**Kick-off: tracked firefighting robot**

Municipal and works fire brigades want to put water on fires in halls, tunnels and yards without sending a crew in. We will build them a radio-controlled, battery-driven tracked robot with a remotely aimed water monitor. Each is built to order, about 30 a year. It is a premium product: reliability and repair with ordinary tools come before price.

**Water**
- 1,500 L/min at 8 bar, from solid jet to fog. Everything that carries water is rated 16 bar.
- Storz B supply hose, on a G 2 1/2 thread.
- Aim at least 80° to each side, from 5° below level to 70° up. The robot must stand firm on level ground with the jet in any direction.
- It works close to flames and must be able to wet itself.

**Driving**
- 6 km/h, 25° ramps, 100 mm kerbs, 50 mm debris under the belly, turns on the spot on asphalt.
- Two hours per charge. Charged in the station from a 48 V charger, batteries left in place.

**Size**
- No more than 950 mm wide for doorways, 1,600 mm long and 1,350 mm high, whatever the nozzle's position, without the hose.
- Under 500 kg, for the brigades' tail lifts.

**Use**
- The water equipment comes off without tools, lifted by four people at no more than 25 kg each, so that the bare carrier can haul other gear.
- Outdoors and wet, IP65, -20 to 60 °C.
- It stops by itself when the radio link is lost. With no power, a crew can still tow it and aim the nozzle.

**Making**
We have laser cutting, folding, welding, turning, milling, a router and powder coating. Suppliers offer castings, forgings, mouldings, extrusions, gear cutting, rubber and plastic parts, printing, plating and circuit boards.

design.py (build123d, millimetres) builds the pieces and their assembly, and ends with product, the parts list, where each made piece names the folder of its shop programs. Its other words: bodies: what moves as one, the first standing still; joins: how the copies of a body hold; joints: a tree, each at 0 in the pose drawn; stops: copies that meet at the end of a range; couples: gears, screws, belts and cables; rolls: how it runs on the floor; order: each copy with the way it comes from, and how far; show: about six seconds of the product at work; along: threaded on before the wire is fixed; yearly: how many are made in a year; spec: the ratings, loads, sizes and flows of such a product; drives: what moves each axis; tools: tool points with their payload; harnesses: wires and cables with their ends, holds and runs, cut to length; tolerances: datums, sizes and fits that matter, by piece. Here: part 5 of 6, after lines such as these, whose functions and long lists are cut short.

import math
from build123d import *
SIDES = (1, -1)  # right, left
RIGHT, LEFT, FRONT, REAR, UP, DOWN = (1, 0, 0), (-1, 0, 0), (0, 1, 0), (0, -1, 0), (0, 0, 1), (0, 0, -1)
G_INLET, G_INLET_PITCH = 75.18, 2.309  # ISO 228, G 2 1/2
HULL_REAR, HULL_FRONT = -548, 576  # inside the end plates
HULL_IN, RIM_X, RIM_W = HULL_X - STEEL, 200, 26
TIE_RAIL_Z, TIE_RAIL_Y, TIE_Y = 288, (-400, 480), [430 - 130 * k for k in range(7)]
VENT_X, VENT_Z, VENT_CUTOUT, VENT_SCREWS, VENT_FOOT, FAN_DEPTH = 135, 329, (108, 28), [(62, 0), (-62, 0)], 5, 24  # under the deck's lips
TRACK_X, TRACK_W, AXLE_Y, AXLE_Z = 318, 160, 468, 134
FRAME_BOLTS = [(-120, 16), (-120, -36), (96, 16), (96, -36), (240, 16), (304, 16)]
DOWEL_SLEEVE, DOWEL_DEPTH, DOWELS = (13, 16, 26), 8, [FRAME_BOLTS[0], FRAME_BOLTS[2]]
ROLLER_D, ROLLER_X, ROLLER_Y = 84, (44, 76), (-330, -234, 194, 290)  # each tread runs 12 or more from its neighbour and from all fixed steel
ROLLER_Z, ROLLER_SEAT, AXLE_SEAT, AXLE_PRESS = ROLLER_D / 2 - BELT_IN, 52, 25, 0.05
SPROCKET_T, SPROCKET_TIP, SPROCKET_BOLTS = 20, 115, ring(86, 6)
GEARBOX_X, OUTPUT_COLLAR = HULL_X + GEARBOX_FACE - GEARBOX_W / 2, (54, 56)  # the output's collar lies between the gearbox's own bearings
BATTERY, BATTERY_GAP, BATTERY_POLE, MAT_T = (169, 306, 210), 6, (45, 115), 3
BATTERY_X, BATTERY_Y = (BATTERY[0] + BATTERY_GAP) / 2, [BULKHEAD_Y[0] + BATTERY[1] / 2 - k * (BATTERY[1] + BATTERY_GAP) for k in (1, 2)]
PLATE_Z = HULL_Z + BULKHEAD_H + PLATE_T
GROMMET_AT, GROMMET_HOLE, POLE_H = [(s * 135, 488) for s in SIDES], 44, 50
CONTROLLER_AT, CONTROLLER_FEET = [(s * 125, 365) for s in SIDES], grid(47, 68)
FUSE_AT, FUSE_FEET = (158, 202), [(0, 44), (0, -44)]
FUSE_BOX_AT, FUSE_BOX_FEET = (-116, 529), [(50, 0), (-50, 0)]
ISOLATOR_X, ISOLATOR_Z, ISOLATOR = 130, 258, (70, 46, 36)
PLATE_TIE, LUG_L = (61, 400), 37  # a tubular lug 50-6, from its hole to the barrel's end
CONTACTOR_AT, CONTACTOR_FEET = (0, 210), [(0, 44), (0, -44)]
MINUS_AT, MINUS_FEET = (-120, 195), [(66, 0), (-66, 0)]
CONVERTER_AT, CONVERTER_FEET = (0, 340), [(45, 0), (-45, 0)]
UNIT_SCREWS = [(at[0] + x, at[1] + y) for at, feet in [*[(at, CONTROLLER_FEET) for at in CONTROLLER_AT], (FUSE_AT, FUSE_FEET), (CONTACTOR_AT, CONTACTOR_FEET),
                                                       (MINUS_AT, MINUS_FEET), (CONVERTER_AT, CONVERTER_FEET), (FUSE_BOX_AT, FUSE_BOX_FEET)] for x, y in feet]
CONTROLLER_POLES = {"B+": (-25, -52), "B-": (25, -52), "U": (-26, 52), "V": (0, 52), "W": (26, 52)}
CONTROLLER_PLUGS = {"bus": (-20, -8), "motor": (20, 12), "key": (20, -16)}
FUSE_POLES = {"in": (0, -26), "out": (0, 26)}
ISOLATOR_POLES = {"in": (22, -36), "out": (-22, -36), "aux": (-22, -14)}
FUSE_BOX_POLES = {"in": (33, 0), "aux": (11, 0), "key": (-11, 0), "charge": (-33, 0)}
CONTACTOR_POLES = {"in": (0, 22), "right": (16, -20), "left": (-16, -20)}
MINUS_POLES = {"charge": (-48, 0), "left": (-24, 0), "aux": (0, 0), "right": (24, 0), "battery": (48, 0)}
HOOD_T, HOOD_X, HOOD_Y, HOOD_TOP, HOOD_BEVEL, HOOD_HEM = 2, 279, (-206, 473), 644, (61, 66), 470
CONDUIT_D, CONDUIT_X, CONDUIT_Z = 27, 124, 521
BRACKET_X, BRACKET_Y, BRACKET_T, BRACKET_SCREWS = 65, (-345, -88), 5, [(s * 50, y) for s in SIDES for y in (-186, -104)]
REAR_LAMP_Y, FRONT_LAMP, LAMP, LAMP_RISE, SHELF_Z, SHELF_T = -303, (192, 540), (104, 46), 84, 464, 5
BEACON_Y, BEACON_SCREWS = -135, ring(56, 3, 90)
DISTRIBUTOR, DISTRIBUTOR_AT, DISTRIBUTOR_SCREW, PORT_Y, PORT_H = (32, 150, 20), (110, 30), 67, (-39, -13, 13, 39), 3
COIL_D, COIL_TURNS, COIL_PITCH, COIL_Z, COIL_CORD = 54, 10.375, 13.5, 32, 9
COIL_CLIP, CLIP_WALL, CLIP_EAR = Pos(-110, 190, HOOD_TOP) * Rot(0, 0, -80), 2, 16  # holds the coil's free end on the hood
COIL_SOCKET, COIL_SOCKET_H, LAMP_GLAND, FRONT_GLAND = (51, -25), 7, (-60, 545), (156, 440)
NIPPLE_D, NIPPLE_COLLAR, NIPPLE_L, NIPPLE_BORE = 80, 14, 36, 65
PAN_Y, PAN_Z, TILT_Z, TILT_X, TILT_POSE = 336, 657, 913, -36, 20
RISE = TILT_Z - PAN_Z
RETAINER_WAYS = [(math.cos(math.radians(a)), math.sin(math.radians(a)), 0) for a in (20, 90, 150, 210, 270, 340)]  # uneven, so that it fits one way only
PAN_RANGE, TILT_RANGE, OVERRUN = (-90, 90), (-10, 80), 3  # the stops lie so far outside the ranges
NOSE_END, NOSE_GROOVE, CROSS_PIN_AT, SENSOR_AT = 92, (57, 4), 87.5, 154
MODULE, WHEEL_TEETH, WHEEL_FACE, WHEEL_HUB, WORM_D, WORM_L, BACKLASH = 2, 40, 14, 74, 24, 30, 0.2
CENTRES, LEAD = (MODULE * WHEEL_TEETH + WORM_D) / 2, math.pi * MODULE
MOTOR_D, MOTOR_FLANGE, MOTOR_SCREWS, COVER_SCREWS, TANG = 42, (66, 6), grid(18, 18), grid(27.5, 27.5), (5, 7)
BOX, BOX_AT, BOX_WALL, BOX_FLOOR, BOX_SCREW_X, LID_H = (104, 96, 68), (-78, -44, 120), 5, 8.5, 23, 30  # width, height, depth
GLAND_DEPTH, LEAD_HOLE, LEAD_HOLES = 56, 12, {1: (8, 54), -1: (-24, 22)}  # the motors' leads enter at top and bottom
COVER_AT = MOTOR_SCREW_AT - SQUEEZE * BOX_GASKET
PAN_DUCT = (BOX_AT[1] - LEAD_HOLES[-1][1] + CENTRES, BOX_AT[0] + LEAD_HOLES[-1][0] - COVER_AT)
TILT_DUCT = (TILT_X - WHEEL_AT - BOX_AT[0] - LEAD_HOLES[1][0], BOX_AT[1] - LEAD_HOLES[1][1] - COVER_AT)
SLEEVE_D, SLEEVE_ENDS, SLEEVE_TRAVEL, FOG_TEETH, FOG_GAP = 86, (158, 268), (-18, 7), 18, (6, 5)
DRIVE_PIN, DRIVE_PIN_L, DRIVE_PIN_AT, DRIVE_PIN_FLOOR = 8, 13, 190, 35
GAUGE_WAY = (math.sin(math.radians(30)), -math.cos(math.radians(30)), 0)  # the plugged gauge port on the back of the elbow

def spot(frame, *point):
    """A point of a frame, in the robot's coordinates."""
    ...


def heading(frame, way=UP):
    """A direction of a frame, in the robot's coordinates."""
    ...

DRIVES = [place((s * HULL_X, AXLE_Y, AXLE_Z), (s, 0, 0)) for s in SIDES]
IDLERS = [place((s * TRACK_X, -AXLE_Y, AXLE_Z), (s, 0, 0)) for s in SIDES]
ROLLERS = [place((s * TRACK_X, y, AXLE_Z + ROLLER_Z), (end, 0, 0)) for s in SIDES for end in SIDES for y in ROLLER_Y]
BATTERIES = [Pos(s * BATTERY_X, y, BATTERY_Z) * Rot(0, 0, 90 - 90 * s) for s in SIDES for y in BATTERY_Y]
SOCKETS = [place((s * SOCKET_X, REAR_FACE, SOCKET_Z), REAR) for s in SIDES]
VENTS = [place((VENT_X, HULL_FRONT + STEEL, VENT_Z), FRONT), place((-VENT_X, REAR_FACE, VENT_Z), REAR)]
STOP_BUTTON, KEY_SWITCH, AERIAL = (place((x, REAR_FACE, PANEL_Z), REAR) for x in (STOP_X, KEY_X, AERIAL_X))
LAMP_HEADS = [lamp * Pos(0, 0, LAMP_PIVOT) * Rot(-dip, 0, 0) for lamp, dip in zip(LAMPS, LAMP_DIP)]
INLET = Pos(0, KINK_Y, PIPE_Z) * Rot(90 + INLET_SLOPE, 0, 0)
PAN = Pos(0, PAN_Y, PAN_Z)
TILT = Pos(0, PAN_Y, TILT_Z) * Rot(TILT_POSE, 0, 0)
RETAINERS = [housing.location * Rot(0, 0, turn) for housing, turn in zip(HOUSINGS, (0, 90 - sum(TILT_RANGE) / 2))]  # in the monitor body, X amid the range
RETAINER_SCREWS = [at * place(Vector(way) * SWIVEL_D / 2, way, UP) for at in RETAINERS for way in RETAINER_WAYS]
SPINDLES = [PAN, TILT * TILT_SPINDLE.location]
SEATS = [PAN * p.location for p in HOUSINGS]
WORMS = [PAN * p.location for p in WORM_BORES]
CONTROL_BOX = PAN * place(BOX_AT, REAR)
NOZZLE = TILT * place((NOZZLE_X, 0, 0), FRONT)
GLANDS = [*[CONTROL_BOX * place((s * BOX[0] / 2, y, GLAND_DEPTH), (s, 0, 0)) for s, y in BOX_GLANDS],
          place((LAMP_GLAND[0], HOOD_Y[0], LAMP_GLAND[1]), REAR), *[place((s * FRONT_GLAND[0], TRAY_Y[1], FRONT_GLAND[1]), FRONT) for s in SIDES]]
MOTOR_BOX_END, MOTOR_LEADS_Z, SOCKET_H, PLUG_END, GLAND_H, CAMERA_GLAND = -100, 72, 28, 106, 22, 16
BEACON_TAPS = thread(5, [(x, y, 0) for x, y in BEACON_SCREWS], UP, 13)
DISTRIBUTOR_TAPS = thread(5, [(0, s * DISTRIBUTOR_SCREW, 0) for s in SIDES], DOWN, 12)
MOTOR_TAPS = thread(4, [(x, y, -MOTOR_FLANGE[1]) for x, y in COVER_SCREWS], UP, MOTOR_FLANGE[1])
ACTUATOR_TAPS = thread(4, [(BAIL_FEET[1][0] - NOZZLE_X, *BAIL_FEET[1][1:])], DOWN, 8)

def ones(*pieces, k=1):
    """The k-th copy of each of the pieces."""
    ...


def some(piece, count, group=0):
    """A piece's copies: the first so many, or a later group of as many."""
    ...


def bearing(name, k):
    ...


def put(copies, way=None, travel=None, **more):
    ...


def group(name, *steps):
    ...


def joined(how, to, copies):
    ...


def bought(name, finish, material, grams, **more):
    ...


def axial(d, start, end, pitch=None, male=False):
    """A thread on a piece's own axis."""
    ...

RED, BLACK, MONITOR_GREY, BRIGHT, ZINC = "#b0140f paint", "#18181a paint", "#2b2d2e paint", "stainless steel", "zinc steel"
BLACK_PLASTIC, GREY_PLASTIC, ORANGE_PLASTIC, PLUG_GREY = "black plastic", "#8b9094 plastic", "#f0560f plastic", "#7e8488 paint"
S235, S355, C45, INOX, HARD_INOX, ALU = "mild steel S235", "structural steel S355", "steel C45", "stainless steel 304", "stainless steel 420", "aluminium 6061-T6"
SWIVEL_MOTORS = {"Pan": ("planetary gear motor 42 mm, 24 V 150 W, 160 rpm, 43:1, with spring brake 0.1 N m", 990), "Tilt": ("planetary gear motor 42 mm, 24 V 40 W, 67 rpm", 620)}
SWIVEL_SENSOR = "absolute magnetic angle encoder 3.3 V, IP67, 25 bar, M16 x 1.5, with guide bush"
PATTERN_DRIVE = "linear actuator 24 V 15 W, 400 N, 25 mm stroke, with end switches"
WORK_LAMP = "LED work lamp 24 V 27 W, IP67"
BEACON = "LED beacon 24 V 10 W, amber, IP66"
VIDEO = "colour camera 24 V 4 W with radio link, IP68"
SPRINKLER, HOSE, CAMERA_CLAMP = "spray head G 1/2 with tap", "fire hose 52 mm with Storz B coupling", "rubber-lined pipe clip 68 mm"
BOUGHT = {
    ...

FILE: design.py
    "Sprinkler plate": bought(SPRINKLER, BLACK_PLASTIC, "PA6-GF30", 4),
    "Inlet coupling": bought("Storz B fixed coupling DIN 14308, G 2 1/2", "aluminium", ALU, 480, threads=axial(G_INLET, 19, NIPPLE_L, G_INLET_PITCH)),
    "Swivel piece": bought("Storz B to B hose swivel", "aluminium", ALU, 1700),
    "Hose coupling": bought(HOSE, "aluminium", ALU, 800, prop=True),
    "Hose lock ring": bought(HOSE, ORANGE_PLASTIC, "PA6", 60, prop=True),
    "Hose sleeve": bought(HOSE, "black rubber", "rubber EPDM", 120, prop=True),
    "Hose": bought(HOSE, "#3c3b39 plastic", "rubber EPDM", 700, prop=True),
    "Work lamp": bought(WORK_LAMP, BLACK, "aluminium A380", 430),
    "Work lamp lens": bought(WORK_LAMP, "#6d7a86 plastic", "PC", 35),
    "Work lamp foot": bought(WORK_LAMP, BLACK, INOX, 70, threads=axial(8, -16, 0, male=True)),
    "Beacon": bought(BEACON, BLACK_PLASTIC, "ABS", 130, threads=BEACON_TAPS),
    "Beacon lens": bought(BEACON, "#ff8a0a plastic", "PC", 110),
    "Lamp distributor": bought("potted M12 distributor, four 4-pole ports in parallel, 8 A, IP67, with leads", BLACK_PLASTIC, "PA6", 130, threads=DISTRIBUTOR_TAPS),
    **{name: bought(f"cable gland M12 x 1.5, IP68, for {grip} mm", BLACK_PLASTIC, "PA6", 4, threads=axial(12, -8, 0, 1.5, True)) for name, grip in (("Small gland", "2 to 5"), ("Cable gland", "4 to 7"))},
    "Supply gland": bought("cable gland M16 x 1.5, IP68, for 5 to 10 mm", BLACK_PLASTIC, "PA6", 7, threads=axial(16, -8, 0, 1.5, True)),
    "Cable clip": bought("rubber-lined P-clip DIN 3016, 9 x 15", BRIGHT, INOX, 8),
    "Gland nut": bought("gland lock nut M12 x 1.5", BLACK_PLASTIC, "PA6", 1, threads=axial(12, 0, 4, 1.5)),
    "Conduit gland": bought("conduit gland M25 x 1.5", "chrome", "brass C360", 90, threads=axial(25, -9, 0, 1.5, True)),
    "Conduit nut": bought("gland lock nut M25 x 1.5", "chrome", "brass C360", 16, threads=axial(25, 0, 5, 1.5)),
    "Conduit": bought("braided flexible conduit 27 mm", GREY_PLASTIC, "TPU", 200),
    "Spiral cable": bought("spiral cable PUR 2 x 1.5 + 2 x 0.34, 9 mm, with M12 power plug and straight tail", "black rubber", "TPU", 190, threads=axial(12, COIL_SOCKET_H - 9, COIL_SOCKET_H, 1, True)),
    "Spindle circlip": bought("circlip DIN 471 65 x 2.5", BRIGHT, "stainless spring steel 301", 18, flexible=True),
    "Bonded washer": bought("bonded sealing washer M16, stainless with EPDM lip", BRIGHT, INOX, 2.5),
    "Grease nipple": bought("grease nipple DIN 71412 A M6", BRIGHT, INOX, 3, threads=axial(6, -5, 0, male=True)),
    "Gauge plug": bought("taper plug DIN 906 M10 x 1, coated with sealant", BRIGHT, INOX, 4, threads=axial(10, -7, 0, 1, True)),
    "Light pipe": bought("sealed press-in light pipe 3 x 78 for a 4 mm hole, IP67", "clear", "PC", 0.8),
    "Hand nut": bought("brass cap nut M10, tall", "brass", "brass C360", 27, threads=axial(10, 0, 15)),
    **{f"{axis} encoder": bought(SWIVEL_SENSOR, MONITOR_GREY, ALU, grams, threads=axial(16, -12, 0, 1.5, True)) for axis, grams in (("Pan", 140), ("Tilt", 95))},
    **{f"{axis} motor": bought(name, ZINC, "steel DC01", grams, threads=MOTOR_TAPS) for axis, (name, grams) in SWIVEL_MOTORS.items()},
    **{f"{axis} motor shaft": bought(name, "steel", C45, 12) for axis, (name, _) in SWIVEL_MOTORS.items()},
    "Pattern actuator": bought(PATTERN_DRIVE, MONITOR_GREY, "aluminium A380", 750, threads=ACTUATOR_TAPS),
    "Actuator slider": bought(PATTERN_DRIVE, BRIGHT, INOX, 20),
    "Camera": bought(VIDEO, "#d9dad6 paint", ALU, 480),
    "Camera window": bought(VIDEO, "#10151c plastic", "glass", 17),
    "Camera gland": bought(VIDEO, "chrome", "brass C360", 30),
    "Camera clamp": bought(CAMERA_CLAMP, BRIGHT, INOX, 85),
    "Clamp lining": bought(CAMERA_CLAMP, "black rubber", "rubber EPDM", 14),
}

# What moves as one
HANDS = ("right", "left")
ROLLER_NAMES = [f"{hand} roller {k + 1}" for hand in HANDS for k in range(2 * len(ROLLER_Y))]
TURRET = [*ones("Monitor body", "Pan encoder", "Tilt encoder", "Pan motor", "Tilt motor", "Pan cover", "Tilt cover", "Control box", "Monitor board", "Box gasket", "Control lid", "Light pipe"),
          *some("Swivel bearing outer", 4), *some("Swivel retainer", 2), *some("Worm bearing outer", 2), *some("Motor bearing outer", 2), *some("Motor screw", 8),
          *some("Cover screw", 8), *some("Box screw", 2), *some("Standoff", 4, 1), *some("Board screw", 4, 1), *some("Lid screw", 4), *some("Small gland", 4), "Supply gland-1", *some("Seal sleeve", 2),
          *some("Cover gasket", 2), *some("Duct seal", 2), *some("Sealing washer", 2), *some("Retainer screw", len(RETAINER_SCREWS)), *some("Bonded washer", 2), *some("Grease nipple", 2)]
SPINDLE_PARTS = ("Worm wheel", "Wheel key", "Spindle circlip", "Sensor rod", "Cross pin", "Sensor magnet")
OUTLET = [*ones("Outlet elbow", "Nozzle body", "Flange O ring", "Sleeve O ring", "Spider", "Baffle stem", "Baffle", "Baffle nut", "Pattern actuator", "Camera arm", "Camera", "Camera window",
                "Camera gland", "Bail", "Gauge plug"), *ones(*SPINDLE_PARTS, k=2), *some("Swivel bearing inner", 2, 1), *some("Swivel O ring", 2, 1), *some("Nozzle screw", 4),
          *[copy for piece in ("Actuator screw", "Arm screw", "Camera clamp", "Clamp lining", "Camera screw", "Bail screw") for copy in some(piece, 2)]]
BODIES = {
    "carrier": ones("Hull tub"),
    **{f"{hand} sprocket": [*ones("Sprocket", "Sprocket hub", "Drive shaft", "Gearbox output", "Gearbox key", "Hub key", k=k + 1), *some("End washer", 2, k), *some("Shaft bolt", 2, k),
                            *some("Drive bearing inner", 2, k), *some("Sprocket screw", len(SPROCKET_BOLTS), k)] for k, hand in enumerate(HANDS)},
    **{f"{hand} idler": [f"Idler-{k + 1}", *some("Wheel bearing outer", 2, len(ROLLERS) // 2 + k)] for k, hand in enumerate(HANDS)},
    **{name: ones("Roller", "Wheel bearing outer", "Roller circlip", "Roller seal", "Roller cap", k=k + 1) for k, name in enumerate(ROLLER_NAMES)},
    "turret": TURRET, "outlet": OUTLET, "sleeve": ones("Pattern sleeve", "Bumper", "Actuator slider"),
    **{f"{axis.lower()} worm": [*ones("Worm", "Worm bearing inner", "Motor bearing inner", "Hand nut", k=k + 1), f"{axis} motor shaft-1"] for k, axis in enumerate(("Pan", "Tilt"))},
}


def hinge(name, on, frame, axis, **more):
    return {"name": name, "type": "hinge", "on": on, "moves": name, "at": spot(frame, 0, 0, 0), "axis": list(axis), **more}


JET, ABOVE = heading(NOZZLE), heading(TILT)
# What a hand sets has no joint: plungers, stop button, key, battery switch, brake release, socket lids and clips, lamp pivots, the sprinkler's tap, and the idler forks with their jack screws
JOINTS = [
    *[hinge(f"{hand} sprocket", "carrier", drive, LEFT) for hand, drive in zip(HANDS, DRIVES)],
    *[hinge(f"{hand} idler", "carrier", idler, LEFT) for hand, idler in zip(HANDS, IDLERS)],
    *[hinge(name, "carrier", roller * Pos(0, 0, ROLLER_SEAT), LEFT) for name, roller in zip(ROLLER_NAMES, ROLLERS)],
    hinge("pan", "carrier", PAN, UP, moves="turret", range=list(PAN_RANGE)),
    hinge("tilt", "turret", TILT, RIGHT, moves="outlet", range=[a - TILT_POSE for a in TILT_RANGE]),
    hinge("pan worm", "turret", WORMS[0], RIGHT), hinge("tilt worm", "turret", WORMS[1], FRONT),
    {"name": "pattern", "type": "slide", "on": "outlet", "moves": "sleeve", "at": spot(NOZZLE, 0, 0, DRIVE_PIN_AT), "axis": JET, "range": list(SLEEVE_TRAVEL)},
]
COUPLES = [
    *[{"follows": f"{hand} idler", "drive": f"{hand} sprocket", "between": ones("Idler", "Sprocket", k=k + 1), "belt": f"Track-{k + 1}"} for k, hand in enumerate(HANDS)],
    *[{"follows": name, "drive": f"{HANDS[k // 8]} sprocket", "between": [f"Roller-{k + 1}", f"Sprocket-{k // 8 + 1}"], "belt": f"Track-{k // 8 + 1}"} for k, name in enumerate(ROLLER_NAMES)],
    {"follows": "pan worm", "drive": "pan", "ratio": WHEEL_TEETH, "between": ones("Worm", "Worm wheel")},
    {"follows": "tilt worm", "drive": "tilt", "ratio": -WHEEL_TEETH, "between": ones("Worm", "Worm wheel", k=2)},
]

SPINDLE_COPIES = ones("Monitor base", "Outlet elbow")
ROLLER_AXLES = [f"Roller axle-{k // 8 * 4 + k % 4 + 1}" for k in range(len(ROLLERS))]
JOINS = [
    *joined("weld", "Hull tub-1", [*ones("Rear plate", "Rear sill", "Front plate", "Front sill", "Cross angle"), *some("Bulkhead", 2), *some("Rim strip", 2), *some("Tie rail", 2), *some("Drive pad", 2),
                                   *some("Frame boss", 12), *some("Hull rib", 2), *some("Deck boss", 10), *some("Nut plate", 4), *some("Deck rest", 6)]),
    *joined("glue", "Hull tub-1", ["Hull gasket-1", *some("Battery mat", 2)]),
    *[[f"Battery spacer-{k}", f"Battery-{n}", "glue"] for k, n in enumerate((1, 4, 2, 3), 1)],
    *joined("weld", "Deck-1", [*ones("Rear stop", "Front stop"), *some("Deck skirt", 2), *some("Plunger boss", 4), *some("Locating pin", 2)]),
    *joined("weld", "Tray-1", ["Pedestal-1", *some("Lamp shelf", 2), *some("Floor weld nut", 6)]),
    *joined("weld", "Pedestal-1", some("Flange weld nut", 3)), ["Flange weld nut-4", "Pipe flange-1", "weld"],
    *joined("glue", "Control box-1", some("Duct seal", 2)),
    *joined("glue", "Tray-1", some("Tray pad", 2)),
    *[[*ones("Handle plate", "Handle", k=k), "weld"] for k in range(1, 5)],
    *joined("weld", "Feed pipe-1", ones("Pipe elbow", "Inlet nipple", "Riser outlet")), ["Pipe flange-1", "Pipe elbow-1", "weld"], *joined("weld", "Riser outlet-1", ones("Riser", "Riser sleeve")),
    *joined("weld", "Hood-1", [*ones("Hood rear wall", "Hood front wall"), *some("Hood weld nut", 11)[2:]]), *joined("weld", "Hood front wall-1", some("Hood weld nut", 2)),
    *joined("snap", "Electronics plate-1", some("Grommet", 2)), ["Hatch gasket-1", "Hatch cover-1", "glue"],
    *[join for k in range(len(BATTERIES)) for join in joined("press", f"Battery-{k + 1}", some("Terminal boot", 2, k))],
    *joined("press", "Conduit-1", ones("Conduit gland", "Module plug")), ["Spider-1", "Nozzle body-1", "press"], *joined("press", "Monitor base-1", some("Stop pin", 2)),
    *joined("clamp", "Locking clip-1", ones("Module plug", "Module socket")), ["Charge socket-1", "Locking clip-2", "clamp"],
    *joined("clamp", "Camera-1", some("Clamp lining", 2)), ["Bumper-1", "Pattern sleeve-1", "snap"], ["Light pipe-1", "Control lid-1", "press"],
    *[join for k, axle in enumerate(ROLLER_AXLES) for join in (
        [f"Wheel bearing inner-{k + 1}", axle, "press"], *joined("press", f"Roller-{k + 1}", ones("Wheel bearing outer", "Roller seal", "Roller cap", k=k + 1)))],
    *[[f"Dowel sleeve-{2 * k + n + 1}", f"Frame boss-{6 * k + FRAME_BOLTS.index(at) + 1}", "press"] for k in (0, 1) for n, at in enumerate(DOWELS)],

    *[join for k in (0, 1) for join in (
        [*ones("Battery packer", "Bulkhead", k=k + 1), "glue"], *joined("glue", f"Battery strap-{k + 1}", [f"Battery packer-{k + 3}", *some("Side packer", 2, k)]),
        [*ones("Jack lug", "Idler fork", k=k + 1), "weld"], [*ones("Clamp lining", "Camera clamp", k=k + 1), "clamp"],
        *joined("press", f"Drive shaft-{k + 1}", some("Drive bearing inner", 2, k)),
        *joined("press", f"Bearing housing-{k + 1}", [*some("Drive bearing outer", 2, k), f"Shaft seal-{k + 1}"]),
        *joined("press", f"Track frame-{k + 1}", some("Roller axle", 4, k)), *joined("weld", f"Track frame-{k + 1}", some("Keel", 3, k)),
        *joined("press", f"Idler-{k + 1}", some("Wheel bearing outer", 2, 8 + k)),
        *joined("weld", f"Guard bar-{k + 1}", some("Guard spacer", 2, k)),
        *joined("press", SPINDLE_COPIES[k], [*some("Swivel bearing inner", 2, k), f"Cross pin-{k + 1}"]),
        *joined("press", "Monitor body-1", [*some("Swivel bearing outer", 2, k), *ones("Worm bearing outer", "Motor bearing outer", "Seal sleeve", k=k + 1)]),
        *joined("press", f"Worm-{k + 1}", ones("Worm bearing inner", "Motor bearing inner", k=k + 1)),
        [*ones("Sensor rod", "Cross pin", k=k + 1), "press"], [*ones("Sensor magnet", "Sensor rod", k=k + 1), "glue"])],
]


# Order of assembly; screws, plain nuts and the baffle are set with thread lock

def from_both_sides(piece, count, travel, outward=1):
    """A piece's copies on the right, then those on the left."""
    return [put(some(piece, count, k), (s * outward, 0, 0), travel) for k, s in enumerate(SIDES)]


def drive_steps(k):
    """The gear motor goes down through the middle of the hull; the shaft, with its bearings and housing, meets it from outside."""
    n, s = k + 1, SIDES[k]
    out, inward, name = (s, 0, 0), (-s, 0, 0), f"{HANDS[k]} drive shaft"
    return [put(ones("Track gearbox", "Track motor", "Track brake", "Gearbox output", k=n), path=[[-s * GEARBOX_X, 0, 0], [0, 0, 300]]),
            group(name, put(f"Drive shaft-{n}"), put(bearing("Drive bearing", 2 * n - 1), inward, 120), put(bearing("Drive bearing", 2 * n), out, 80),
                  put(ones("Gearbox key", "Hub key", k=n), UP, 40), put(f"Bearing housing-{n}", out, 130), put(f"Housing circlip-{n}", inward, 110), put(f"Shaft seal-{n}", out, 60)),
            put(f"@{name}", out, 200), put(some("Housing screw", 4, k), out, 150), put(f"Sprocket hub-{n}", out, 60),
            *[put(copy, out, 40) for copy in ones("End washer", "Shaft bolt", k=2 * n - 1)],
            *[put(copy, path=[[-s * 50, 0, 0], [0, 0, 300]]) for copy in ones("End washer", "Shaft bolt", k=2 * n)]]


def roller_steps(k):
    n, name, out = k + 1, ROLLER_NAMES[k], heading(ROLLERS[k])
    return [group(name, put(f"Roller-{n}"), put(bearing("Wheel bearing", n), out, 30), put(f"Roller circlip-{n}", out, 20), put(f"Roller seal-{n}", heading(ROLLERS[k], DOWN), 20)),
            put(f"@{name}", out, 40), put(f"Axle circlip-{n}", out, 20), put(f"Roller cap-{n}", out, 20)]


def track_steps(k):
    """The track unit is built on the bench. With the idler drawn in 20 and the loose sprocket pushed 25 toward the frame, the way round the wheels is 2329,
    and the belt's horns, on a loop of 2350, pass over them. The unit then goes onto dowels and hub, is tensioned, and gets its guard."""
    n, s, hand = k + 1, SIDES[k], HANDS[k]
    out, inward, shims, washers, screws = (s, 0, 0), (-s, 0, 0), some("Idler shim", 3, k), some("Slide washer", 6, k), some("Slide screw", 6, k)
    idler = group(f"{hand} idler", put(f"Idler-{n}"), put(bearing("Wheel bearing", 15 + 2 * n), out, 20), put(shims[0], inward, 20), put(bearing("Wheel bearing", 16 + 2 * n), inward, 20),
                  put(shims[1], out, 10), put(shims[2], inward, 10))
    return [group(f"{hand} track frame", put(f"Track frame-{n}"), put(some("Keel", 3, k), DOWN, 20), put(some("Roller axle", 4, k), out, 90),
                  put(f"Lower slide-{n}", DOWN, 30), put(washers[:4], DOWN, 30), put(screws[:4], DOWN, 40), put(f"Upper slide-{n}", UP, 30), put(washers[4:], UP, 40), put(screws[4:], UP, 60),
                  group(f"{hand} jack", put(f"Jack screw-{n}"), put(f"Jack nut-{n}", FRONT, 40)), put(f"@{hand} jack", REAR, 80),
                  group(f"{hand} fork", put(f"Idler fork-{n}"), put(f"Jack lug-{n}", UP, 20), idler, put(f"@{hand} idler", REAR, 130),
                        put(f"Idler axle-{n}", inward, 70), put(f"Axle circlip-{16 + n}", out, 10)),
                  put(f"@{hand} fork", REAR, 200), put(some("Fork shim", 2, k), UP, 90), put(some("Fork washer", 2, k), out, 50), put(some("Fork bolt", 2, k), out, 130),
                  put(some("Fork washer", 2, 2 + k), inward, 50), put(some("Fork nut", 2, k), inward, 50),
                  *[step for roller in range(8) for step in roller_steps(8 * k + roller)],
                  put(f"Sprocket-{n}", out, 100), put(f"Track-{n}", in_place="wound")),
            put(some("Dowel sleeve", 2, k), out, 20), put(f"@{hand} track frame", out, 140), put(some("Frame washer", 6, k), out, 110), put(some("Frame bolt", 6, k), out, 110),
            put(some("Sprocket screw", 6, k), out, 110),
            group(f"{hand} guard bar", put(f"Guard bar-{n}"), put(some("Guard spacer", 2, k), out, 80), put(f"Arch plate-{n}", out, 20), put(some("Arch screw", 2, k), out, 20)),
            group(f"{hand} guard", put(f"{hand.title()} guard-1"), put(f"Wear strip-{n}", inward, 30), put(some("Strip screw", 4, k), out, 15)),
            put(f"@{hand} guard bar", out, 80), put(f"@{hand} guard", out, 40), put(some("Guard washer", 2, k), out, 10), put(some("Guard bolt", 2, k), out, 100)]


def spindle_steps(k):
    """A spindle takes its retainer, bearings, wheel and sensor rod."""
    n, nose, side = k + 1, heading(SPINDLES[k]), heading(SPINDLES[k], RIGHT)
    return [put(f"Swivel retainer-{n}", nose, 110), put(bearing("Swivel bearing", 2 * n - 1), nose, 90), put(f"Wheel key-{n}", side, 80), put(f"Worm wheel-{n}", nose, 80),
            put(bearing("Swivel bearing", 2 * n), nose, 40), put(f"Spindle circlip-{n}", nose, 30), *[put(seal, nose, 30) for seal in some("Swivel O ring", 2, k)], put(f"Sensor rod-{n}", nose, 20),
            put(f"Cross pin-{n}", side, 130), put(f"Sensor magnet-{n}", nose, 10)]


def worm_steps(k, axis):
    """The retainer is screwed fast from outside; the worm is screwed into mesh from the motor's side, until its journal sits in the far bearing."""
    n, far, near = k + 1, heading(WORMS[k]), heading(WORMS[k], DOWN)
    return [*[put(copy, heading(RETAINERS[k], way), 15) for copy, way in zip(some("Retainer screw", len(RETAINER_WAYS), k), RETAINER_WAYS)],
            put(f"Grease nipple-{n}", (REAR, RIGHT)[k], 10), put(f"Bonded washer-{n}", heading(SPINDLES[k]), 15),
            put(f"Worm-{n}", near, 100, lead=LEAD, at=spot(WORMS[k], 0, 0, 0)), put(bearing("Motor bearing", n), near, 30),
            put(f"Hand nut-{n}", far, 30), put(ones(f"{axis} motor", f"{axis} motor shaft"), near, 60), put(some("Motor screw", 4, k), near, 120),
            put(f"Cover gasket-{n}", near, 130), put(f"{axis} cover-1", near, 130), put(some("Cover screw", 4, k), near, 140), put(f"{axis} encoder-1", heading(SPINDLES[k]), 22)]


BACK, SLOPE = heading(NOZZLE, DOWN), heading(INLET)
STORZ_TURN = {"at": spot(INLET, 0, 0, 0), "axis": SLOPE, "angle": -45}
ORDER = [
    put("Hull tub-1"), put("Bulkhead-1", FRONT, 450), put("Bulkhead-2", REAR, 80), *from_both_sides("Drive pad", 1, 30, -1), put("Cross angle-1", FRONT, 70),
    *from_both_sides("Tie rail", 1, 40, -1), *from_both_sides("Hull rib", 1, 40, -1), *from_both_sides("Deck boss", 5, 40, -1),
    put(some("Nut plate", 4), UP, 300), put(some("Rim strip", 2), UP, 20),
    put(some("Deck rest", 6), UP, 20), put("Rear sill-1", REAR, 20), put("Rear plate-1", REAR, 20), put("Front sill-1", FRONT, 50), put("Front plate-1", FRONT, 20), *from_both_sides("Frame boss", 6, 20),
    *drive_steps(0), *drive_steps(1), *from_both_sides("Brake lever", 1, 14, -1), put("Release bush-1", FRONT, 25), put("Bush nut-1", path=[[0, -100, 0], [0, 0, 300]]),
    put("Release yoke-1", path=[[0, -14, 0], [0, 0, 300]]), group("release rod", put("Release rod-1"), put("Hand nut-3", FRONT, 20)), put("@release rod", FRONT, 450),
    put("Yoke stop nut-1", REAR, 15), *track_steps(0), *track_steps(1),
    *[put(ones(f"{name} socket", f"{name} socket lid"), REAR, 30) for name in ("Module", "Charge")], put(some("Socket screw", 8), REAR, 100), put(some("Locking clip", 2), DOWN, 40),
    put(ones("Emergency stop button", "Emergency stop head"), REAR, 30), put("Key switch-1", REAR, 30),
    put(ones("Stop contacts", "Key contacts", "Radio receiver"), path=[[0, 45, 0], [0, 0, 100]]), put("Antenna-1", REAR, 20),
    put("Vent-1", FRONT, 20), put(some("Vent screw", 2), FRONT, 20), put("Filter fan-1", REAR, 40), put(some("Vent screw", 2, 1), REAR, 20),
    put([*some("Battery mat", 2), *some("Battery packer", 2)], UP, 300),
    *[step for n, spacer, way in ((1, 1, LEFT), (2, 3, FRONT), (4, 2, RIGHT), (3, 4, REAR)) for step in (
        group(f"battery {n}", put(f"Battery-{n}"), put(f"Battery spacer-{spacer}", way, 20)), put(f"@battery {n}", UP, 300))],
    *[step for n in (1, 2) for step in (group(f"strap {n}", put(f"Battery strap-{n}"), put([f"Battery packer-{n + 2}", *some("Side packer", 2, n - 1)], DOWN, 230)),
                                        put(f"@strap {n}", UP, 300))],
    put(some("Strap screw", 4), UP, 300),
    group("electronics", put("Electronics plate-1"), put(some("Grommet", 2), UP, 20), put([*some("Motor controller", 2), *ones("Main fuse", "Fuse box", "Contactor", "Minus bar", "Converter")], UP, 30),
          put(some("Unit screw", len(UNIT_SCREWS)), UP, 70), put(some("Standoff", 4), UP, 70), put("Vehicle board-1", UP, 60), put(some("Board screw", 4), UP, 60)),
    put("@electronics", UP, 140), put("Battery switch-1", path=[[0, -32, 0], [0, 0, 130]]), put("Battery switch knob-1", FRONT, 20), put(some("Plate screw", 4), UP, 140),
    put(some("Terminal boot", 8), UP, 30), put("Hull gasket-1", UP, 20),
    group("hatch", put("Hatch cover-1"), put("Hatch gasket-1", REAR, 10)), put("@hatch", FRONT, 20), put(some("Hatch screw", 4), FRONT, 20),
    group("deck", put("Deck-1"), put(some("Deck skirt", 2), DOWN, 50), put([*ones("Rear stop", "Front stop"), *some("Locating pin", 2)], UP, 90), *from_both_sides("Plunger boss", 2, 20)),
    put("@deck", UP, 60), *from_both_sides("Deck bush", 5, 80),
    *from_both_sides("Deck washer", 5, 80), *from_both_sides("Deck screw", 5, 90),

    # The module is built on trestles, and its plugs are reached from below, through the tray's service opening
    group("tray", put("Tray-1"), group("pedestal", put("Pedestal-1"), put(some("Flange weld nut", 3), DOWN, 230)), put("@pedestal", UP, 140),
          put(some("Lamp shelf", 2), FRONT, 20), put(some("Floor weld nut", 6), DOWN, 20), put(some("Tray pad", 2), DOWN, 20),
          *[step for n in range(1, 5) for step in (group(f"handle {n}", put(f"Handle-{n}"), put(f"Handle plate-{n}", DOWN, 40)), put(f"@handle {n}", UP, 50))],
          *from_both_sides("Handle screw", 4, 20),
          group("feed pipe", put("Feed pipe-1"), put("Pipe elbow-1", FRONT, 20), put(ones("Pipe flange", "Riser outlet"), UP, 30), put("Inlet nipple-1", SLOPE, 20),
                put("Flange weld nut-4", REAR, 40), put("Riser-1", UP, 30), put("Riser sleeve-1", UP, 530)),
          put("@feed pipe", path=[[0, 0, 12], [0, -100, 0], [0, 0, 160]]), put("Pipe clamp-1", UP, 80), put(some("Clamp screw", 2), REAR, 20),
          put("Flange gasket-1", UP, 20), put("Monitor base-1", UP, 20), put(some("Stop pin", 2), UP, 120), put(some("Flange bolt", 4), UP, 190),
          put(some("Cable gland", 3)[1:], FRONT, 20), put(some("Gland nut", 3)[1:], REAR, 15),
          group("hood", put("Hood-1"), put("Hood rear wall-1", REAR, 20), put("Hood front wall-1", FRONT, 20), put(some("Hood weld nut", 2), REAR, 20), put(some("Hood weld nut", 11)[2:], DOWN, 20),
                put("Lamp distributor-1", DOWN, 40), put(some("Terminal screw", 2), UP, 20), put("Monitor socket-1", UP, 20), put("Socket nut-1", DOWN, 20),
                put(["Cable gland-1", "Conduit gland-1"], REAR, 40), put(["Gland nut-1", "Conduit nut-1"], FRONT, 20)),
          put("@hood", UP, 380), put(some("Hood screw", 2), FRONT, 20), put(some("Floor screw", 4), UP, 310), put("Upright-1", UP, 300), put(some("Upright screw", 2), UP, 310),
          *from_both_sides("Hood collar", 1, 60), put(some("Hood screw", 6)[2:], UP, 20),
          group("lamp bracket", put("Lamp bracket-1"), put(ones("Beacon", "Beacon lens"), UP, 20), put(some("Beacon screw", 3), DOWN, 20),
                put(ones("Work lamp", "Work lamp lens", "Work lamp foot"), UP, 30), put("Lamp nut-1", DOWN, 20)),
          put("Spiral cable-1", UP, 40), put("Cable clip-1", UP, 20), put("Hood screw-7", UP, 20), put("@lamp bracket", UP, 200), put(some("Bracket screw", 4), UP, 160),
          *[put(ones("Work lamp", "Work lamp lens", "Work lamp foot", k=n), UP, 200) for n in (2, 3)], put(some("Lamp nut", 3)[1:], DOWN, 20)),
    put("@tray", UP, 170), *[step for n, s in enumerate((1, 1, -1, -1), 1) for step in (
        group(f"plunger {n}", put(f"Plunger-{n}"), put(f"Plunger nut-{n}", (-s, 0, 0), 35)), put(f"@plunger {n}", (s, 0, 0), 30))],

    *spindle_steps(0),
    group("monitor body", put("Monitor body-1"), *[put(f"Seal sleeve-{k + 1}", heading(SEATS[k], DOWN), 100) for k in (0, 1)],
          *[put(bearing("Worm bearing", k + 1), heading(WORMS[k], DOWN), 100) for k in (0, 1)]),
    put("@monitor body", UP, 170), *worm_steps(0, "Pan"),
    group("outlet", put("Outlet elbow-1"), put("Gauge plug-1", heading(TILT, GAUGE_WAY), 15), *spindle_steps(1)), put("@outlet", RIGHT, 170), *worm_steps(1, "Tilt"),
    group("control box", put("Control box-1"), put("Duct seal-1", UP, 10), put("Duct seal-2", DOWN, 10)),
    put("@control box", REAR, 130), put(some("Sealing washer", 2), REAR, 80), put(some("Box screw", 2), REAR, 80),
    put(ones("Small gland", "Supply gland"), LEFT, 20), put(some("Small gland", 4)[1:], RIGHT, 20),
    put(some("Standoff", 4, 1), REAR, 80), put("Monitor board-1", REAR, 70), put(some("Board screw", 4, 1), REAR, 70),
    group("nozzle", put("Nozzle body-1"), put("Spider-1", BACK, 20), put("Baffle stem-1", JET, 180), put("Baffle nut-1", BACK, 20), put("Baffle-1", JET, 30), put("Flange O ring-1", BACK, 20)),
    put("@nozzle", JET, 40), put(some("Nozzle screw", 4), JET, 180), put("Sleeve O ring-1", JET, 40),
    group("sleeve", put("Pattern sleeve-1"), put("Bumper-1", JET, 40)), put("@sleeve", JET, 100),
    put(ones("Pattern actuator", "Actuator slider"), RIGHT, 40), put(some("Actuator screw", 2), RIGHT, 90),
    put("Camera arm-1", ABOVE, 20), put(some("Arm screw", 2), ABOVE, 30),
    group("camera", put(ones("Camera", "Camera window", "Camera gland")), *[put(ones("Camera clamp", "Clamp lining", k=n), JET, 100) for n in (1, 2)]),
    put("@camera", LEFT, 80), put(some("Camera screw", 2), heading(TILT, DOWN), 30), put("Bail-1", ABOVE, 40), put(some("Bail screw", 2), ABOVE, 20),
    put("Box gasket-1", REAR, 20), put("Control lid-1", REAR, 70), put(some("Lid screw", 4), REAR, 70), put("Light pipe-1", REAR, 90),

    put("Riser socket-1", UP, 20), put(ones("Sprinkler", "Sprinkler plate"), UP, 20),
    put("Module plug-1", REAR, 80), put("Conduit-1", REAR, 30), put("Inlet coupling-1", SLOPE, 30), put("Swivel piece-1", SLOPE, 30, turn=STORZ_TURN),
    put(ones("Hose coupling", "Hose lock ring", "Hose sleeve", "Hose"), SLOPE, 30, turn=STORZ_TURN),
]

# Wiring
#
# 48 V: four batteries in series, a fuse of 125 A beside them, and the lockable battery switch in the front plate. Behind it the contactor feeds both controllers
#   (46 A each, 80 A for seconds), and the fuse box gives 15 A to the converter, 25 A to the charge socket, and 5 A through key switch, stop button and the receiver's
#   stop relay to the controllers' key inputs. These precharge the links; the board closes the contactor once both report it by CAN.
# 24 V: converter, 16 A, started by the key switch; 12.9 A with all on. On the vehicle board, blade fuses of 10 A for the monitor, 7.5 A for lamps and beacon,
#   and 2 A for receiver, contactor and relay. All blade fuses lie behind the front hatch.
# Contactor and monitor's relay have a switch each, so monitor and camera work on when a drive fault opens the contactor.
# 3.3 V: a regulator of 1 A on each board, for its logic and the angle sensors.
# Track motors, with their Hall sensors, encoders, brakes and release switches: one controller each, by "phases" and "feedback"; both on the CAN bus of the vehicle board.
#   The Hall sensors give the rotor's place at rest, so the motor takes the load before its brake lifts.
# Stop button, by "Signals": one contact drops the contactor and the monitor's relay, the other cuts the key inputs. All five drives lose power, and all brakes fall in.
# Radio stop, by "Signals": the receiver's two stop relays lie in series with these contacts. They open on the transmitter's stop button, or 0.5 s after its signal is lost.
# Lamps and beacon: switches on the vehicle board, by "Signals", "Conduit" and the distributor, whose ports all have +24V_LAMP on pin 1, LAMPS on 3 and BEACON on 4.
# Pan, tilt and pattern motors, pan brake, both angle sensors and the camera: the monitor board, fed by "Conduit", the socket in the hood, the spiral cable and "Pan loop".
# The monitor takes 8.5 A when it pans against the recoil of 10 bar (6 A), tilts (1.6 A) and changes the pattern (0.6 A) at once. Above that tilt and pattern wait,
#   and it takes 9.8 A with the pan bridge at its limit.
# Charge socket: poles 1 and 2 lie on the batteries, and are live while the battery switch is on. The charger's plug bridges pole 1 to 3, through a fuse of 1 A, and 2 to 4.
#   This feeds the filter fan, which blows 6 m3/h through the hull, where EN 62485 asks 0.9.

MONITOR_AMPS, TRACK_AMPS, PACK_AMPS = 8.5, 46, 99
CAN_PORT = [("CANH", "yellow"), ("CANL", "green"), ("GND", "black")]
RECEIVER_PORT = [("+24V_AUX", "red"), ("GND", "black"), *CAN_PORT[:2]]
MONITOR_PORT = [("+24V", "red", MONITOR_AMPS), ("GND", "black", MONITOR_AMPS), ("CANH", "yellow 0.34 mm2", 0.05), ("CANL", "green 0.34 mm2", 0.05)]
MODULE_WIRES = [("+24V_MON", "AWG16 red", MONITOR_AMPS), ("LAMPS", "0.75 mm2 blue", 3.4), ("GND", "AWG16 black", MONITOR_AMPS), ("CANH", "0.34 mm2 yellow", 0.05),
                ("+24V_LAMP", "0.75 mm2 orange", 3.8), ("BEACON", "0.75 mm2 violet", 0.4), ("CANL", "0.34 mm2 green", 0.05)]
MODULE_ENDS = {"+24V_MON": "monitor.1", "GND": "monitor.2", "CANH": "monitor.3", "CANL": "monitor.4", "+24V_LAMP": "lamps.1", "LAMPS": "lamps.3", "BEACON": "lamps.4"}
FEEDBACK = [("+5V", "red", 0.05), ("0V", "blue", 0.05), ("A", "green", 0.01), ("B", "yellow", 0.01), ("INDEX", "grey", 0.01), ("TEMP", "pink", 0.01), ("BRAKE+", "brown", 0.5),
            ("BRAKE-", "white", 0.5), ("HALL_U", "black", 0.01), ("HALL_V", "violet", 0.01), ("HALL_W", "orange", 0.01), ("RELEASED", "red-blue", 0.01)]
POLE_Z, LOOM_X, LOOM_Z = PLATE_Z + POLE_H, HULL_IN - RIM_W / 2, TIE_RAIL_Z + 6
PACK_Z, LINK_X, LINK_Y = POLE_Z + 6, 36, (BATTERY_Y[0] - BATTERY_POLE[1], BATTERY_Y[1] + BATTERY_POLE[1])


def unit(way):
    return [round(v, 4) for v in Vector(*way).normalized()]


def end(on, by, at, out, **more):
    return {"on": on, "by": by, "at": list(at), "out": unit(out), **more}


def pole(on, at, offset, way):
    return end(on, "ring M6", (at[0] + offset[0], at[1] + offset[1], POLE_Z), (*way[:2], 0), row=list(UP))


def battery_pole(k, front):
    """All the pack's lugs point to the robot's middle."""
    x, y, _ = BATTERIES[k - 1].position
    return pole(f"Battery-{k}", (x, y), (math.copysign(BATTERY_POLE[0], x), front * BATTERY_POLE[1]), (-x, 0))


def stud(piece, name, way):
    at, posts = {"Main fuse": (FUSE_AT, FUSE_POLES), "Battery switch": ((ISOLATOR_X, HULL_FRONT), ISOLATOR_POLES), "Fuse box": (FUSE_BOX_AT, FUSE_BOX_POLES),
                 "Contactor": (CONTACTOR_AT, CONTACTOR_POLES), "Minus bar": (MINUS_AT, MINUS_POLES)}[piece]
    return pole(f"{piece}-1", at, posts[name], way)


def gland(k):
    return {"by": [*some("Small gland", 4), "Supply gland-1", *some("Cable gland", 3)][k - 1], "at": spot(GLANDS[k - 1], 0, 0, GLAND_H / 2 - 4), "along": heading(GLANDS[k - 1])}


def ties(rail, first):
    return {f"t{k}": {"tie": f"Tie rail-{rail}", "at": [SIDES[rail - 1] * LOOM_X, y, LOOM_Z], "along": list(REAR)} for k, y in enumerate(TIE_Y) if k >= first}


def tilt_tie(to, at, way):
    return {"tie": to, "at": spot(TILT, *at), "along": unit(heading(TILT, way))}


def tied(first):
    """A loom's way to the rear, from tie to tie."""
    return [step for name in ties(1, first) for step in (TIE_Y[0] - TIE_Y[1] + 1, name)][1:]


def lamp_port(k):
    at = (DISTRIBUTOR_AT[0], DISTRIBUTOR_AT[1] + PORT_Y[k - 1], HOOD_TOP - HOOD_T - DISTRIBUTOR[2] - PORT_H)
    return end("Lamp distributor-1", "M12 4", at, DOWN, fitted_in_place=True, keyed="all four ports are wired alike")


def on_board(board, ref):
    return {"board": f"{board} board-1", "ref": ref}


def heavy(name, net, size, amps, a, b, *way, **holds):
    """A single power cable between two studs."""
    return {"name": name, "after": "Plate screw-1", "ends": {"a": a, "b": b}, "holds": holds, "runs": [["a", *way, "b"]], "wires": [[net, "a.1", "b.1", size, amps]]}


def pack_cable(name, net, colour, a, b, length, *way, **holds):
    """50 mm2 with tubular lugs 50-6: it runs straight to the end of each barrel, and is bent only between them."""
    first, last = ([round(p + LUG_L * w, 1) for p, w in zip(lug["at"], lug["out"])] for lug in (a, b))
    first[2] = last[2] = PACK_Z
    return {**heavy(name, net, f"50 mm2 flex {colour}", PACK_AMPS, a | {"mm2": 50}, b | {"mm2": 50}, **holds), "runs": [{"via": ["a", length, first, *way, last, "b"], "dressed": True}]}


def beside_rail(y):
    return {"tie": "Tie rail-1", "at": [RIM_X - 6.5, y, TIE_RAIL_Z], "along": list(FRONT)}


def cable(kind, cores, pins=()):
    """Its cores lie on the pins of both ends in turn, unless those of the first are given."""
    return {"kind": kind, **({"d": COIL_CORD} if kind == COIL_CABLE else {}), "from": "a", "to": "b",
            "cores": [[net, str(pins[k - 1] if pins else k), str(k), colour, *(amps or [0.1])] for k, (net, colour, *amps) in enumerate(cores, 1)]}


def lead(name, after, kind, cores, a, b, *way, pins=(), **holds):
    """One jacketed cable, pin to pin."""
    return {"name": name, "after": after, "ends": {"a": a, "b": b}, "holds": holds, "runs": [["a", *way, "b"]], "cables": [cable(kind, cores, pins)]}


def drive_wiring(k):
    s, n, hand, (x, y), (hole_x, hole_y) = SIDES[k], k + 1, HANDS[k].title(), CONTROLLER_AT[k], GROMMET_AT[k]
    plugs = {name: (x + u, y + v, POLE_Z - 2) for name, (u, v) in CONTROLLER_PLUGS.items()}
    box_z = AXLE_Z + MOTOR_LEADS_Z
    return [*[heavy(f"{hand} phase {phase}", f"{phase}{n}", f"16 mm2 silicone {colour}", 50, pole(f"Motor controller-{n}", (x, y), CONTROLLER_POLES[phase], FRONT),
                    end(f"Track motor-{n}", "lead", (s * GEARBOX_X + 16 * step, MOTOR_BOX_END + AXLE_Y, box_z), FRONT), 225, [hole_x + 9 * step, hole_y - 7, PLATE_Z])
              for step, phase, colour in ((-1, "U", "yellow"), (0, "V", "green"), (1, "W", "blue"))],
            lead(f"{hand} feedback", "Plate screw-1", "12x0.14 screened cable", [(f"M{n}_{net}", *core) for net, *core in FEEDBACK],
                 end(f"Motor controller-{n}", "Micro-Fit 2x6", plugs["motor"], UP, row=list(RIGHT), keyed="by a label"),
                 end(f"Track motor-{n}", "lead", (s * GEARBOX_X - 8 * s, MOTOR_BOX_END + AXLE_Y, box_z - 8), FRONT),
                 370, [plugs["motor"][0], 435, 335], [hole_x, hole_y + 10, PLATE_Z]),
            lead(f"{hand} CAN", "Plate screw-1", "3x0.14 screened cable", CAN_PORT, on_board("Vehicle", f"J{6 + k}"), end(f"Motor controller-{n}", "JST XH 3", plugs["bus"], UP, row=list(RIGHT)),
                 (190, 220)[k], [s * 56, 445, 310], [plugs["bus"][0] - s * 20, 385, 325])]


RIGHT_DRIVE, LEFT_DRIVE = CONTROLLER_AT
PAIR, MOTOR_PAIR, COIL_CABLE = "2x0.75 cable", "2x0.25 robot cable", "4x1.5 robot cable"  # the last is the spiral cable's tail, with two lighter cores for CAN
COIL_END = Pos(COIL_SOCKET[0] - COIL_D / 2, COIL_SOCKET[1] + COIL_PITCH * COIL_TURNS, HOOD_TOP + COIL_Z) * Rot(0, -360 * COIL_TURNS, 0)
LAMP_CORES = [("+24V_LAMP", "brown", 1.13), ("LAMPS", "blue", 1.13)]
HARNESSES = [
    pack_cable("Right battery link", "+36V", "black", battery_pole(1, -1), battery_pole(2, 1), 227, *[[LINK_X, y, PACK_Z] for y in LINK_Y]),
    pack_cable("Rear battery link", "+24V_PACK", "black", battery_pole(2, -1), battery_pole(4, -1), 252, [75, -446, PACK_Z], [0, -420, PACK_Z], [-75, -446, PACK_Z]),
    pack_cable("Left battery link", "+12V", "black", battery_pole(3, -1), battery_pole(4, 1), 227, *[[-LINK_X, y, PACK_Z] for y in LINK_Y]),
    pack_cable("Battery plus", "+48V_PACK", "red", battery_pole(1, 1), stud("Main fuse", "in", LEFT), 251, [LINK_X, 96, PACK_Z], [LINK_X, 176, PACK_Z]),
    pack_cable("Battery minus", "B-", "black", battery_pole(3, 1), stud("Minus bar", "battery", (1, -1)), 195, [-45, 90, PACK_Z], [-12, 130, PACK_Z]),
    pack_cable("Fuse to switch", "+48V_FUSED", "red", stud("Main fuse", "out", (1, 2)), stud("Battery switch", "in", (1, -1)), 199, [193, 295, PACK_Z], "t", 115, [193, 499, PACK_Z],
               t=beside_rail(TIE_Y[0])),
    pack_cable("Switch to contactor", "+48V_MAIN", "red", stud("Battery switch", "out", (-1, -2)), stud("Contactor", "in", (1, 2)),
               152, [63, 440, PLATE_Z + 7], "t", 190, [61, 375, PLATE_Z + 7], [56, 325, PACK_Z], [25, 282, PACK_Z],
               t={"tie": "Electronics plate-1", "at": [*PLATE_TIE, PLATE_Z + 6.3], "along": list(REAR)}),
    heavy("Switch to fuse box", "+48V_MAIN", "25 mm2 silicone red", 18, stud("Battery switch", "aux", LEFT), stud("Fuse box", "in", (3, 1)), 195, [10, 556, 322]),
    heavy("Right plus", "+48V", "25 mm2 flex red", TRACK_AMPS, stud("Contactor", "right", (1, 1)), pole("Motor controller-1", RIGHT_DRIVE, CONTROLLER_POLES["B+"], (-1, -3)), 135),
    heavy("Left plus", "+48V", "25 mm2 flex red", TRACK_AMPS, stud("Contactor", "left", (-1, 1)), pole("Motor controller-2", LEFT_DRIVE, CONTROLLER_POLES["B+"], (1, -2)), 170),
    heavy("Right minus", "B-", "25 mm2 flex black", TRACK_AMPS, stud("Minus bar", "right", (1, 3)), pole("Motor controller-1", RIGHT_DRIVE, CONTROLLER_POLES["B-"], (-1, -3)),
          320, [-65, 250, 312], [20, 270, 320], [110, 255, 308]),
    heavy("Left minus", "B-", "25 mm2 flex black", TRACK_AMPS, stud("Minus bar", "left", (1, 3)), pole("Motor controller-2", LEFT_DRIVE, CONTROLLER_POLES["B-"], (-1, -3)),
          113, [-122, 254, 306]),
    heavy("Converter plus", "+48V_AUX", "2.5 mm2 red", 7.1, stud("Fuse box", "aux", (1, -1)), end("Converter-1", "lead", (CONVERTER_AT[0] - 24, CONVERTER_AT[1] + 37, PLATE_Z + 16), FRONT),
          185, [-70, 485, 272], [-62, 425, 250]),
    heavy("Converter minus", "B-", "2.5 mm2 black", 7.1, stud("Minus bar", "aux", (1, 4)), end("Converter-1", "lead", (CONVERTER_AT[0] - 20, CONVERTER_AT[1] - 37, PLATE_Z + 16), REAR),
          155, [-75, 255, 262]),
    *drive_wiring(0), *drive_wiring(1),
    {"name": "Board supply", "after": "Plate screw-1", "runs": [{"via": ["a", 90, "b"], "cover": "twisted"}],
     "ends": {"a": end("Converter-1", "lead", (CONVERTER_AT[0], CONVERTER_AT[1] + 37, PLATE_Z + 16), FRONT, row=list(RIGHT), pitch=4), "b": on_board("Vehicle", "J1")},
     "wires": [["+24V", "a.1", "b.1", "AWG14 red", 12.9], ["GND", "a.2", "b.2", "AWG14 black", 12.9]]},
    {"name": "Contactor coil", "after": "Plate screw-1", "runs": [{"via": ["a", 150, [-50, 420, 280], "t", 105, "b"], "cover": "twisted"}],
     "ends": {"a": on_board("Vehicle", "J5"), "b": end("Contactor-1", "lead", (CONTACTOR_AT[0] - 16, CONTACTOR_AT[1] + 33, PLATE_Z + 12), FRONT, row=list(RIGHT), pitch=3)},
     "holds": {"t": {"by": "tape", "on": "Electronics plate-1", "at": [-61, 330, PLATE_Z + 2.5], "along": list(REAR)}},
     "wires": [["STOP", "a.1", "b.1", "0.5 mm2 red", 0.33], ["COIL", "a.2", "b.2", "0.5 mm2 blue", 0.33]]},
    {"name": "Charge", "after": "Plate screw-1",
     "ends": {"socket": end("Charge socket-1", "ferrule", spot(SOCKETS[1], 0, 0, -12), FRONT, row=list(RIGHT), pitch=12),
              "plus": stud("Fuse box", "charge", (-1, -1)), "minus": stud("Minus bar", "charge", (-1, -4))},
     "holds": ties(2, 0),
     "runs": [["minus", 160, [-188, 110, 300], "t3"], ["plus", 120, *tied(0)[:7]], {"via": [*tied(3), 205, [-200, -470, 285], "socket"], "cover": "braid"}],
     "wires": [["CHARGE", "socket.1", "plus.1", "6 mm2 red", 18], ["B-", "socket.2", "minus.1", "6 mm2 black", 18]]},
    {"name": "Filter fan", "after": "Plate screw-1", "runs": [{"via": ["a", 110, "b"], "cover": "twisted"}],
     "ends": {"a": end("Charge socket-1", "ferrule", spot(SOCKETS[1], 24, 0, -12), FRONT, pins={"3": spot(SOCKETS[1], 24, 5, -12), "4": spot(SOCKETS[1], 24, -5, -12)}),
              "b": end("Filter fan-1", "lead", spot(VENTS[1], 0, 1.2 - VENT_CUTOUT[1] / 2, -FAN_DEPTH), FRONT, row=list(RIGHT), pitch=2)},
     "wires": [["FAN+", "a.3", "b.1", "AWG22 red", 0.1], ["FAN-", "a.4", "b.2", "AWG22 black", 0.1]]},
    {"name": "Signals", "after": "Plate screw-1",
     "ends": {"J2": on_board("Vehicle", "J2"), "J3": on_board("Vehicle", "J3"), "J4": on_board("Vehicle", "J4"),
              "enable": end("Converter-1", "lead", (CONVERTER_AT[0] + 24, CONVERTER_AT[1] + 37, PLATE_Z + 16), FRONT, row=list(RIGHT), pitch=3),
              "socket": end("Module socket-1", "ferrule", spot(SOCKETS[0], 0, 0, -12), FRONT, row=list(RIGHT), pitch=5),
              "radio": end("Radio receiver-1", "JST XH 4", spot(AERIAL, 0, 0, -30), FRONT, row=list(RIGHT)),
              "key": end("Key contacts-1", "ferrule", spot(KEY_SWITCH, 0, 15, -30), UP, row=list(RIGHT), pitch=4.5),
              "remote": end("Radio receiver-1", "ferrule", spot(AERIAL, 0, 20, -30), FRONT, row=list(RIGHT), pitch=5),
              "fuse": stud("Fuse box", "key", (1, -2)),
              **{hand: end(f"Motor controller-{k + 1}", "Micro-Fit 2", (x + CONTROLLER_PLUGS["key"][0], y + CONTROLLER_PLUGS["key"][1], POLE_Z - 2), UP, row=list(RIGHT), keyed="by a label")
                 for k, (hand, (x, y)) in enumerate(zip(HANDS, CONTROLLER_AT))},
              "stop": end("Stop contacts-1", "ferrule", spot(STOP_BUTTON, 0, 15, -30), UP, row=list(RIGHT), pitch=4.5)},
     "holds": {"front": {"at": [100, 505, 322], "along": list(RIGHT)}, "rear": {"at": [110, -478, 322], "along": list(LEFT)}, **ties(1, 0)},
     "runs": [["J2", 100, "front"], ["J3", 100, "front"], ["J4", 115, "front"], ["enable", 225, [20, 430, 300], [40, 495, 332], "front"],
              ["right", 260, [100, 400, 340], [50, 470, 338], "front"], ["left", 310, [-60, 400, 340], [20, 490, 340], "front"], ["fuse", 250, [-70, 505, 325], "front"],
              {"via": ["front", 165, [190, 490, 312], *tied(0)], "cover": "braid"}, {"via": ["t6", 202, [196, -470, 280], "socket"], "cover": "braid"},
              {"via": ["t6", 195, [190, -455, 320], "rear"], "cover": "braid"}, ["rear", 120, [60, -470, 300], "radio"], ["rear", 90, "remote"], ["rear", 140, "key"], ["rear", 190, "stop"]],
     "wires": [*[[net, f"J2.{k}", f"socket.{k}", *wire] for k, (net, *wire) in enumerate(MODULE_WIRES, 1)],
               *[[net, f"J3.{k}", f"radio.{k}", f"AWG22 {colour}", 0.1] for k, (net, colour) in enumerate(RECEIVER_PORT, 1)],
               ["+24V_AUX", "J4.1", "stop.1", "AWG22 red", 0.33], ["STOP_LOCAL", "stop.2", "remote.1", "AWG22 orange", 0.33], ["STOP", "remote.2", "J4.2", "AWG22 white", 0.33],
               ["KEY_FEED", "enable.1", "key.1", "AWG22 brown", 0.01], ["KEY", "enable.2", "key.2", "AWG22 grey", 0.01],
               ["+48V_KEY", "fuse.1", "key.3", "0.75 mm2 red", 1.4], ["+48V_ON", "key.4", "stop.3", "0.75 mm2 brown", 1.4],
               ["DRIVES_LOCAL", "stop.4", "remote.3", "0.75 mm2 violet", 1.4], *[["DRIVES_ON", "remote.4", f"{hand}.1", "0.5 mm2 pink", 0.7] for hand in HANDS]]},
    {"name": "Conduit", "after": "Lamp nut-3",
     "ends": {"a": end("Module socket-1", "heavy-duty 10", spot(SOCKETS[0], 0, 0, PLUG_END - 12), REAR, drawn="Module plug-1", after="Conduit-1", fitted_in_place=True),
              "lamps": end("Lamp distributor-1", "lead", (DISTRIBUTOR_AT[0], DISTRIBUTOR_AT[1] - DISTRIBUTOR[1] / 2, HOOD_TOP - HOOD_T - 14), REAR, row=list(RIGHT), pitch=3),
              "monitor": end("Monitor socket-1", "lead", (*COIL_SOCKET, HOOD_TOP - 10), DOWN, row=list(RIGHT), pitch=3)},
     "holds": {"g": {"at": [CONDUIT_X, HOOD_Y[0] - 4, CONDUIT_Z], "along": list(FRONT)}, "y": {"at": [CONDUIT_X, HOOD_Y[0] + 46, CONDUIT_Z], "along": list(FRONT)}},
     "runs": [{"via": ["a", 658, [160, -700, 290], [168, -700, 345], [172, -640, 402], [158, -540, 455], [143, -410, 518], [128, -310, 522], "g"], "in": "Conduit-1"},
              *[{"via": via, "cover": "braid"} for via in (["g", 52, "y"], ["y", 170, "lamps"], ["y", 210, "monitor"])]],
     "wires": [[net, f"a.{k}", MODULE_ENDS[net], *wire] for k, (net, *wire) in enumerate(MODULE_WIRES, 1)]},
    lead("Rear lamp", "Lamp nut-3", PAIR, LAMP_CORES, lamp_port(2), end("Work lamp-1", "lead", spot(LAMP_HEADS[0], 0, -8, 8), heading(LAMP_HEADS[0], REAR)),
         385, [70, 17, 535], [0, 0, 560], [-55, -130, 555], "g", 200, [-40, -268, 575], [0, REAR_LAMP_Y + 42, HOOD_TOP], pins=(1, 3), g=gland(6)),
    lead("Beacon", "Lamp nut-3", PAIR, [("+24V_LAMP", "brown", 0.4), ("BEACON", "blue", 0.4)], lamp_port(1), end("Beacon-1", "lead", (0, BEACON_Y, HOOD_TOP + BRACKET_T), DOWN),
         285, [75, -50, 520], [15, -115, 575], pins=(1, 4)),
    lead("Right lamp", "Lamp nut-3", PAIR, LAMP_CORES, lamp_port(4), end("Work lamp-2", "lead", spot(LAMP_HEADS[1], FRONT_GLAND[0] - FRONT_LAMP[0], 12, 13), DOWN),
         490, [FRONT_GLAND[0], 280, 450], "g", 105, pins=(1, 3), g=gland(7)),
    lead("Left lamp", "Lamp nut-3", PAIR, LAMP_CORES, lamp_port(3), end("Work lamp-3", "lead", spot(LAMP_HEADS[2], FRONT_LAMP[0] - FRONT_GLAND[0], 12, 13), DOWN),
         690, [50, 90, 435], [-FRONT_GLAND[0], 280, 440], "g", 105, pins=(1, 3), g=gland(8)),
    {"name": "Pan loop", "after": "Board screw-8",
     "ends": {"a": end("Spiral cable-1", "lead", spot(COIL_END, COIL_D / 2, 0, 0), heading(COIL_END, (0, COIL_PITCH, math.pi * COIL_D))),
              "b": {"by": "strip", "body": "turret", "at": spot(GLANDS[4], 0, 0, -22), "along": heading(GLANDS[4], DOWN)},
              "J1": {**on_board("Monitor", "J1"), "fitted_in_place": True}},
     "holds": {"clip": {"by": "Cable clip-1", "at": spot(COIL_CLIP, 0, 0, CLIP_WALL + COIL_CORD / 2), "along": heading(COIL_CLIP, LEFT)}, "g": gland(5)},
     "runs": [["a", 165, "clip", 600, [-135, 290, 649], [-195, 380, 662], [-280, 390, 700], [-315, 318, 735], [-252, 246, 753], "g", 29, "b", 66, "J1"]],
     "cables": [cable(COIL_CABLE, MONITOR_PORT)],
     "wires": [[net, f"b.{k}", f"J1.{k}", core if "mm2" in core else f"1.5 mm2 {core}", amps] for k, (net, core, amps) in enumerate(MONITOR_PORT, 1)]},
    *[{"name": f"{axis} motor", "after": "Board screw-8", "ends": {"a": {**on_board("Monitor", ref), "keyed": "by the lead's length"}, "b": end(f"{axis} motor-1", "lead", at, out, row=list(row), pitch=2)},
       "runs": [["a", length, spot(CONTROL_BOX, LEAD_HOLES[side][0], side * (BOX[1] / 2 - 2), LEAD_HOLES[side][1]), "b"]],
       "wires": [[f"{axis.upper()}_{line}", f"a.{k}", f"b.{k}", f"{size} silicone {colour}", amps] for k, line, colour in ((1, "A", "red"), (2, "B", "black"))]}
      for axis, ref, size, amps, length, side, at, out, row in (
          ("Pan", "J2", "AWG18", 6, 68, -1, spot(WORMS[0], PAN_DUCT[0], 15.7, COVER_AT + PAN_DUCT[1]), UP, RIGHT),
          ("Tilt", "J3", "AWG22", 1.6, 55, 1, spot(WORMS[1], TILT_DUCT[0], -MOTOR_D / 2, COVER_AT + TILT_DUCT[1]), DOWN, FRONT))],

    {"name": "Pan brake", "after": "Board screw-8", "runs": [["a", 90, spot(CONTROL_BOX, LEAD_HOLES[-1][0], 2 - BOX[1] / 2, LEAD_HOLES[-1][1] + 3), "b"]],
     "ends": {"a": {**on_board("Monitor", "J8"), "keyed": "by the lead's length"},
              "b": end("Pan motor-1", "lead", spot(WORMS[0], PAN_DUCT[0] - 3, 12.4, COVER_AT + PAN_DUCT[1]), UP, row=list(RIGHT), pitch=2)},
     "wires": [["+24V_CAM", "a.1", "b.1", "AWG26 silicone orange", 0.1], ["BRAKE", "a.2", "b.2", "AWG26 silicone blue", 0.1]]},
    *[lead(f"{axis} sensor", "Board screw-8", "3x0.14 cable", [("+3V3", "brown", 0.02), ("GND", "blue", 0.02), (f"{axis.upper()}_ANGLE", "black", 0.01)],
           {**on_board("Monitor", ref), "fitted_in_place": True, "keyed": "by the lead's length"}, end(f"{axis} encoder-1", "lead", spot(PAN, *at), out),
           inside, "g", outside, spot(PAN, *via), g=gland(k))
      for axis, ref, k, inside, outside, at, out, via in (("Pan", "J5", 4, 74, 150, (0, -25, SENSOR_AT + 18), REAR, (16, -70, 130)),
                                                          ("Tilt", "J6", 1, 64, 160, (TILT_X - SENSOR_AT - 8, -20, RISE - 15), (0, -4, -3), (-180, -75, 180)))],
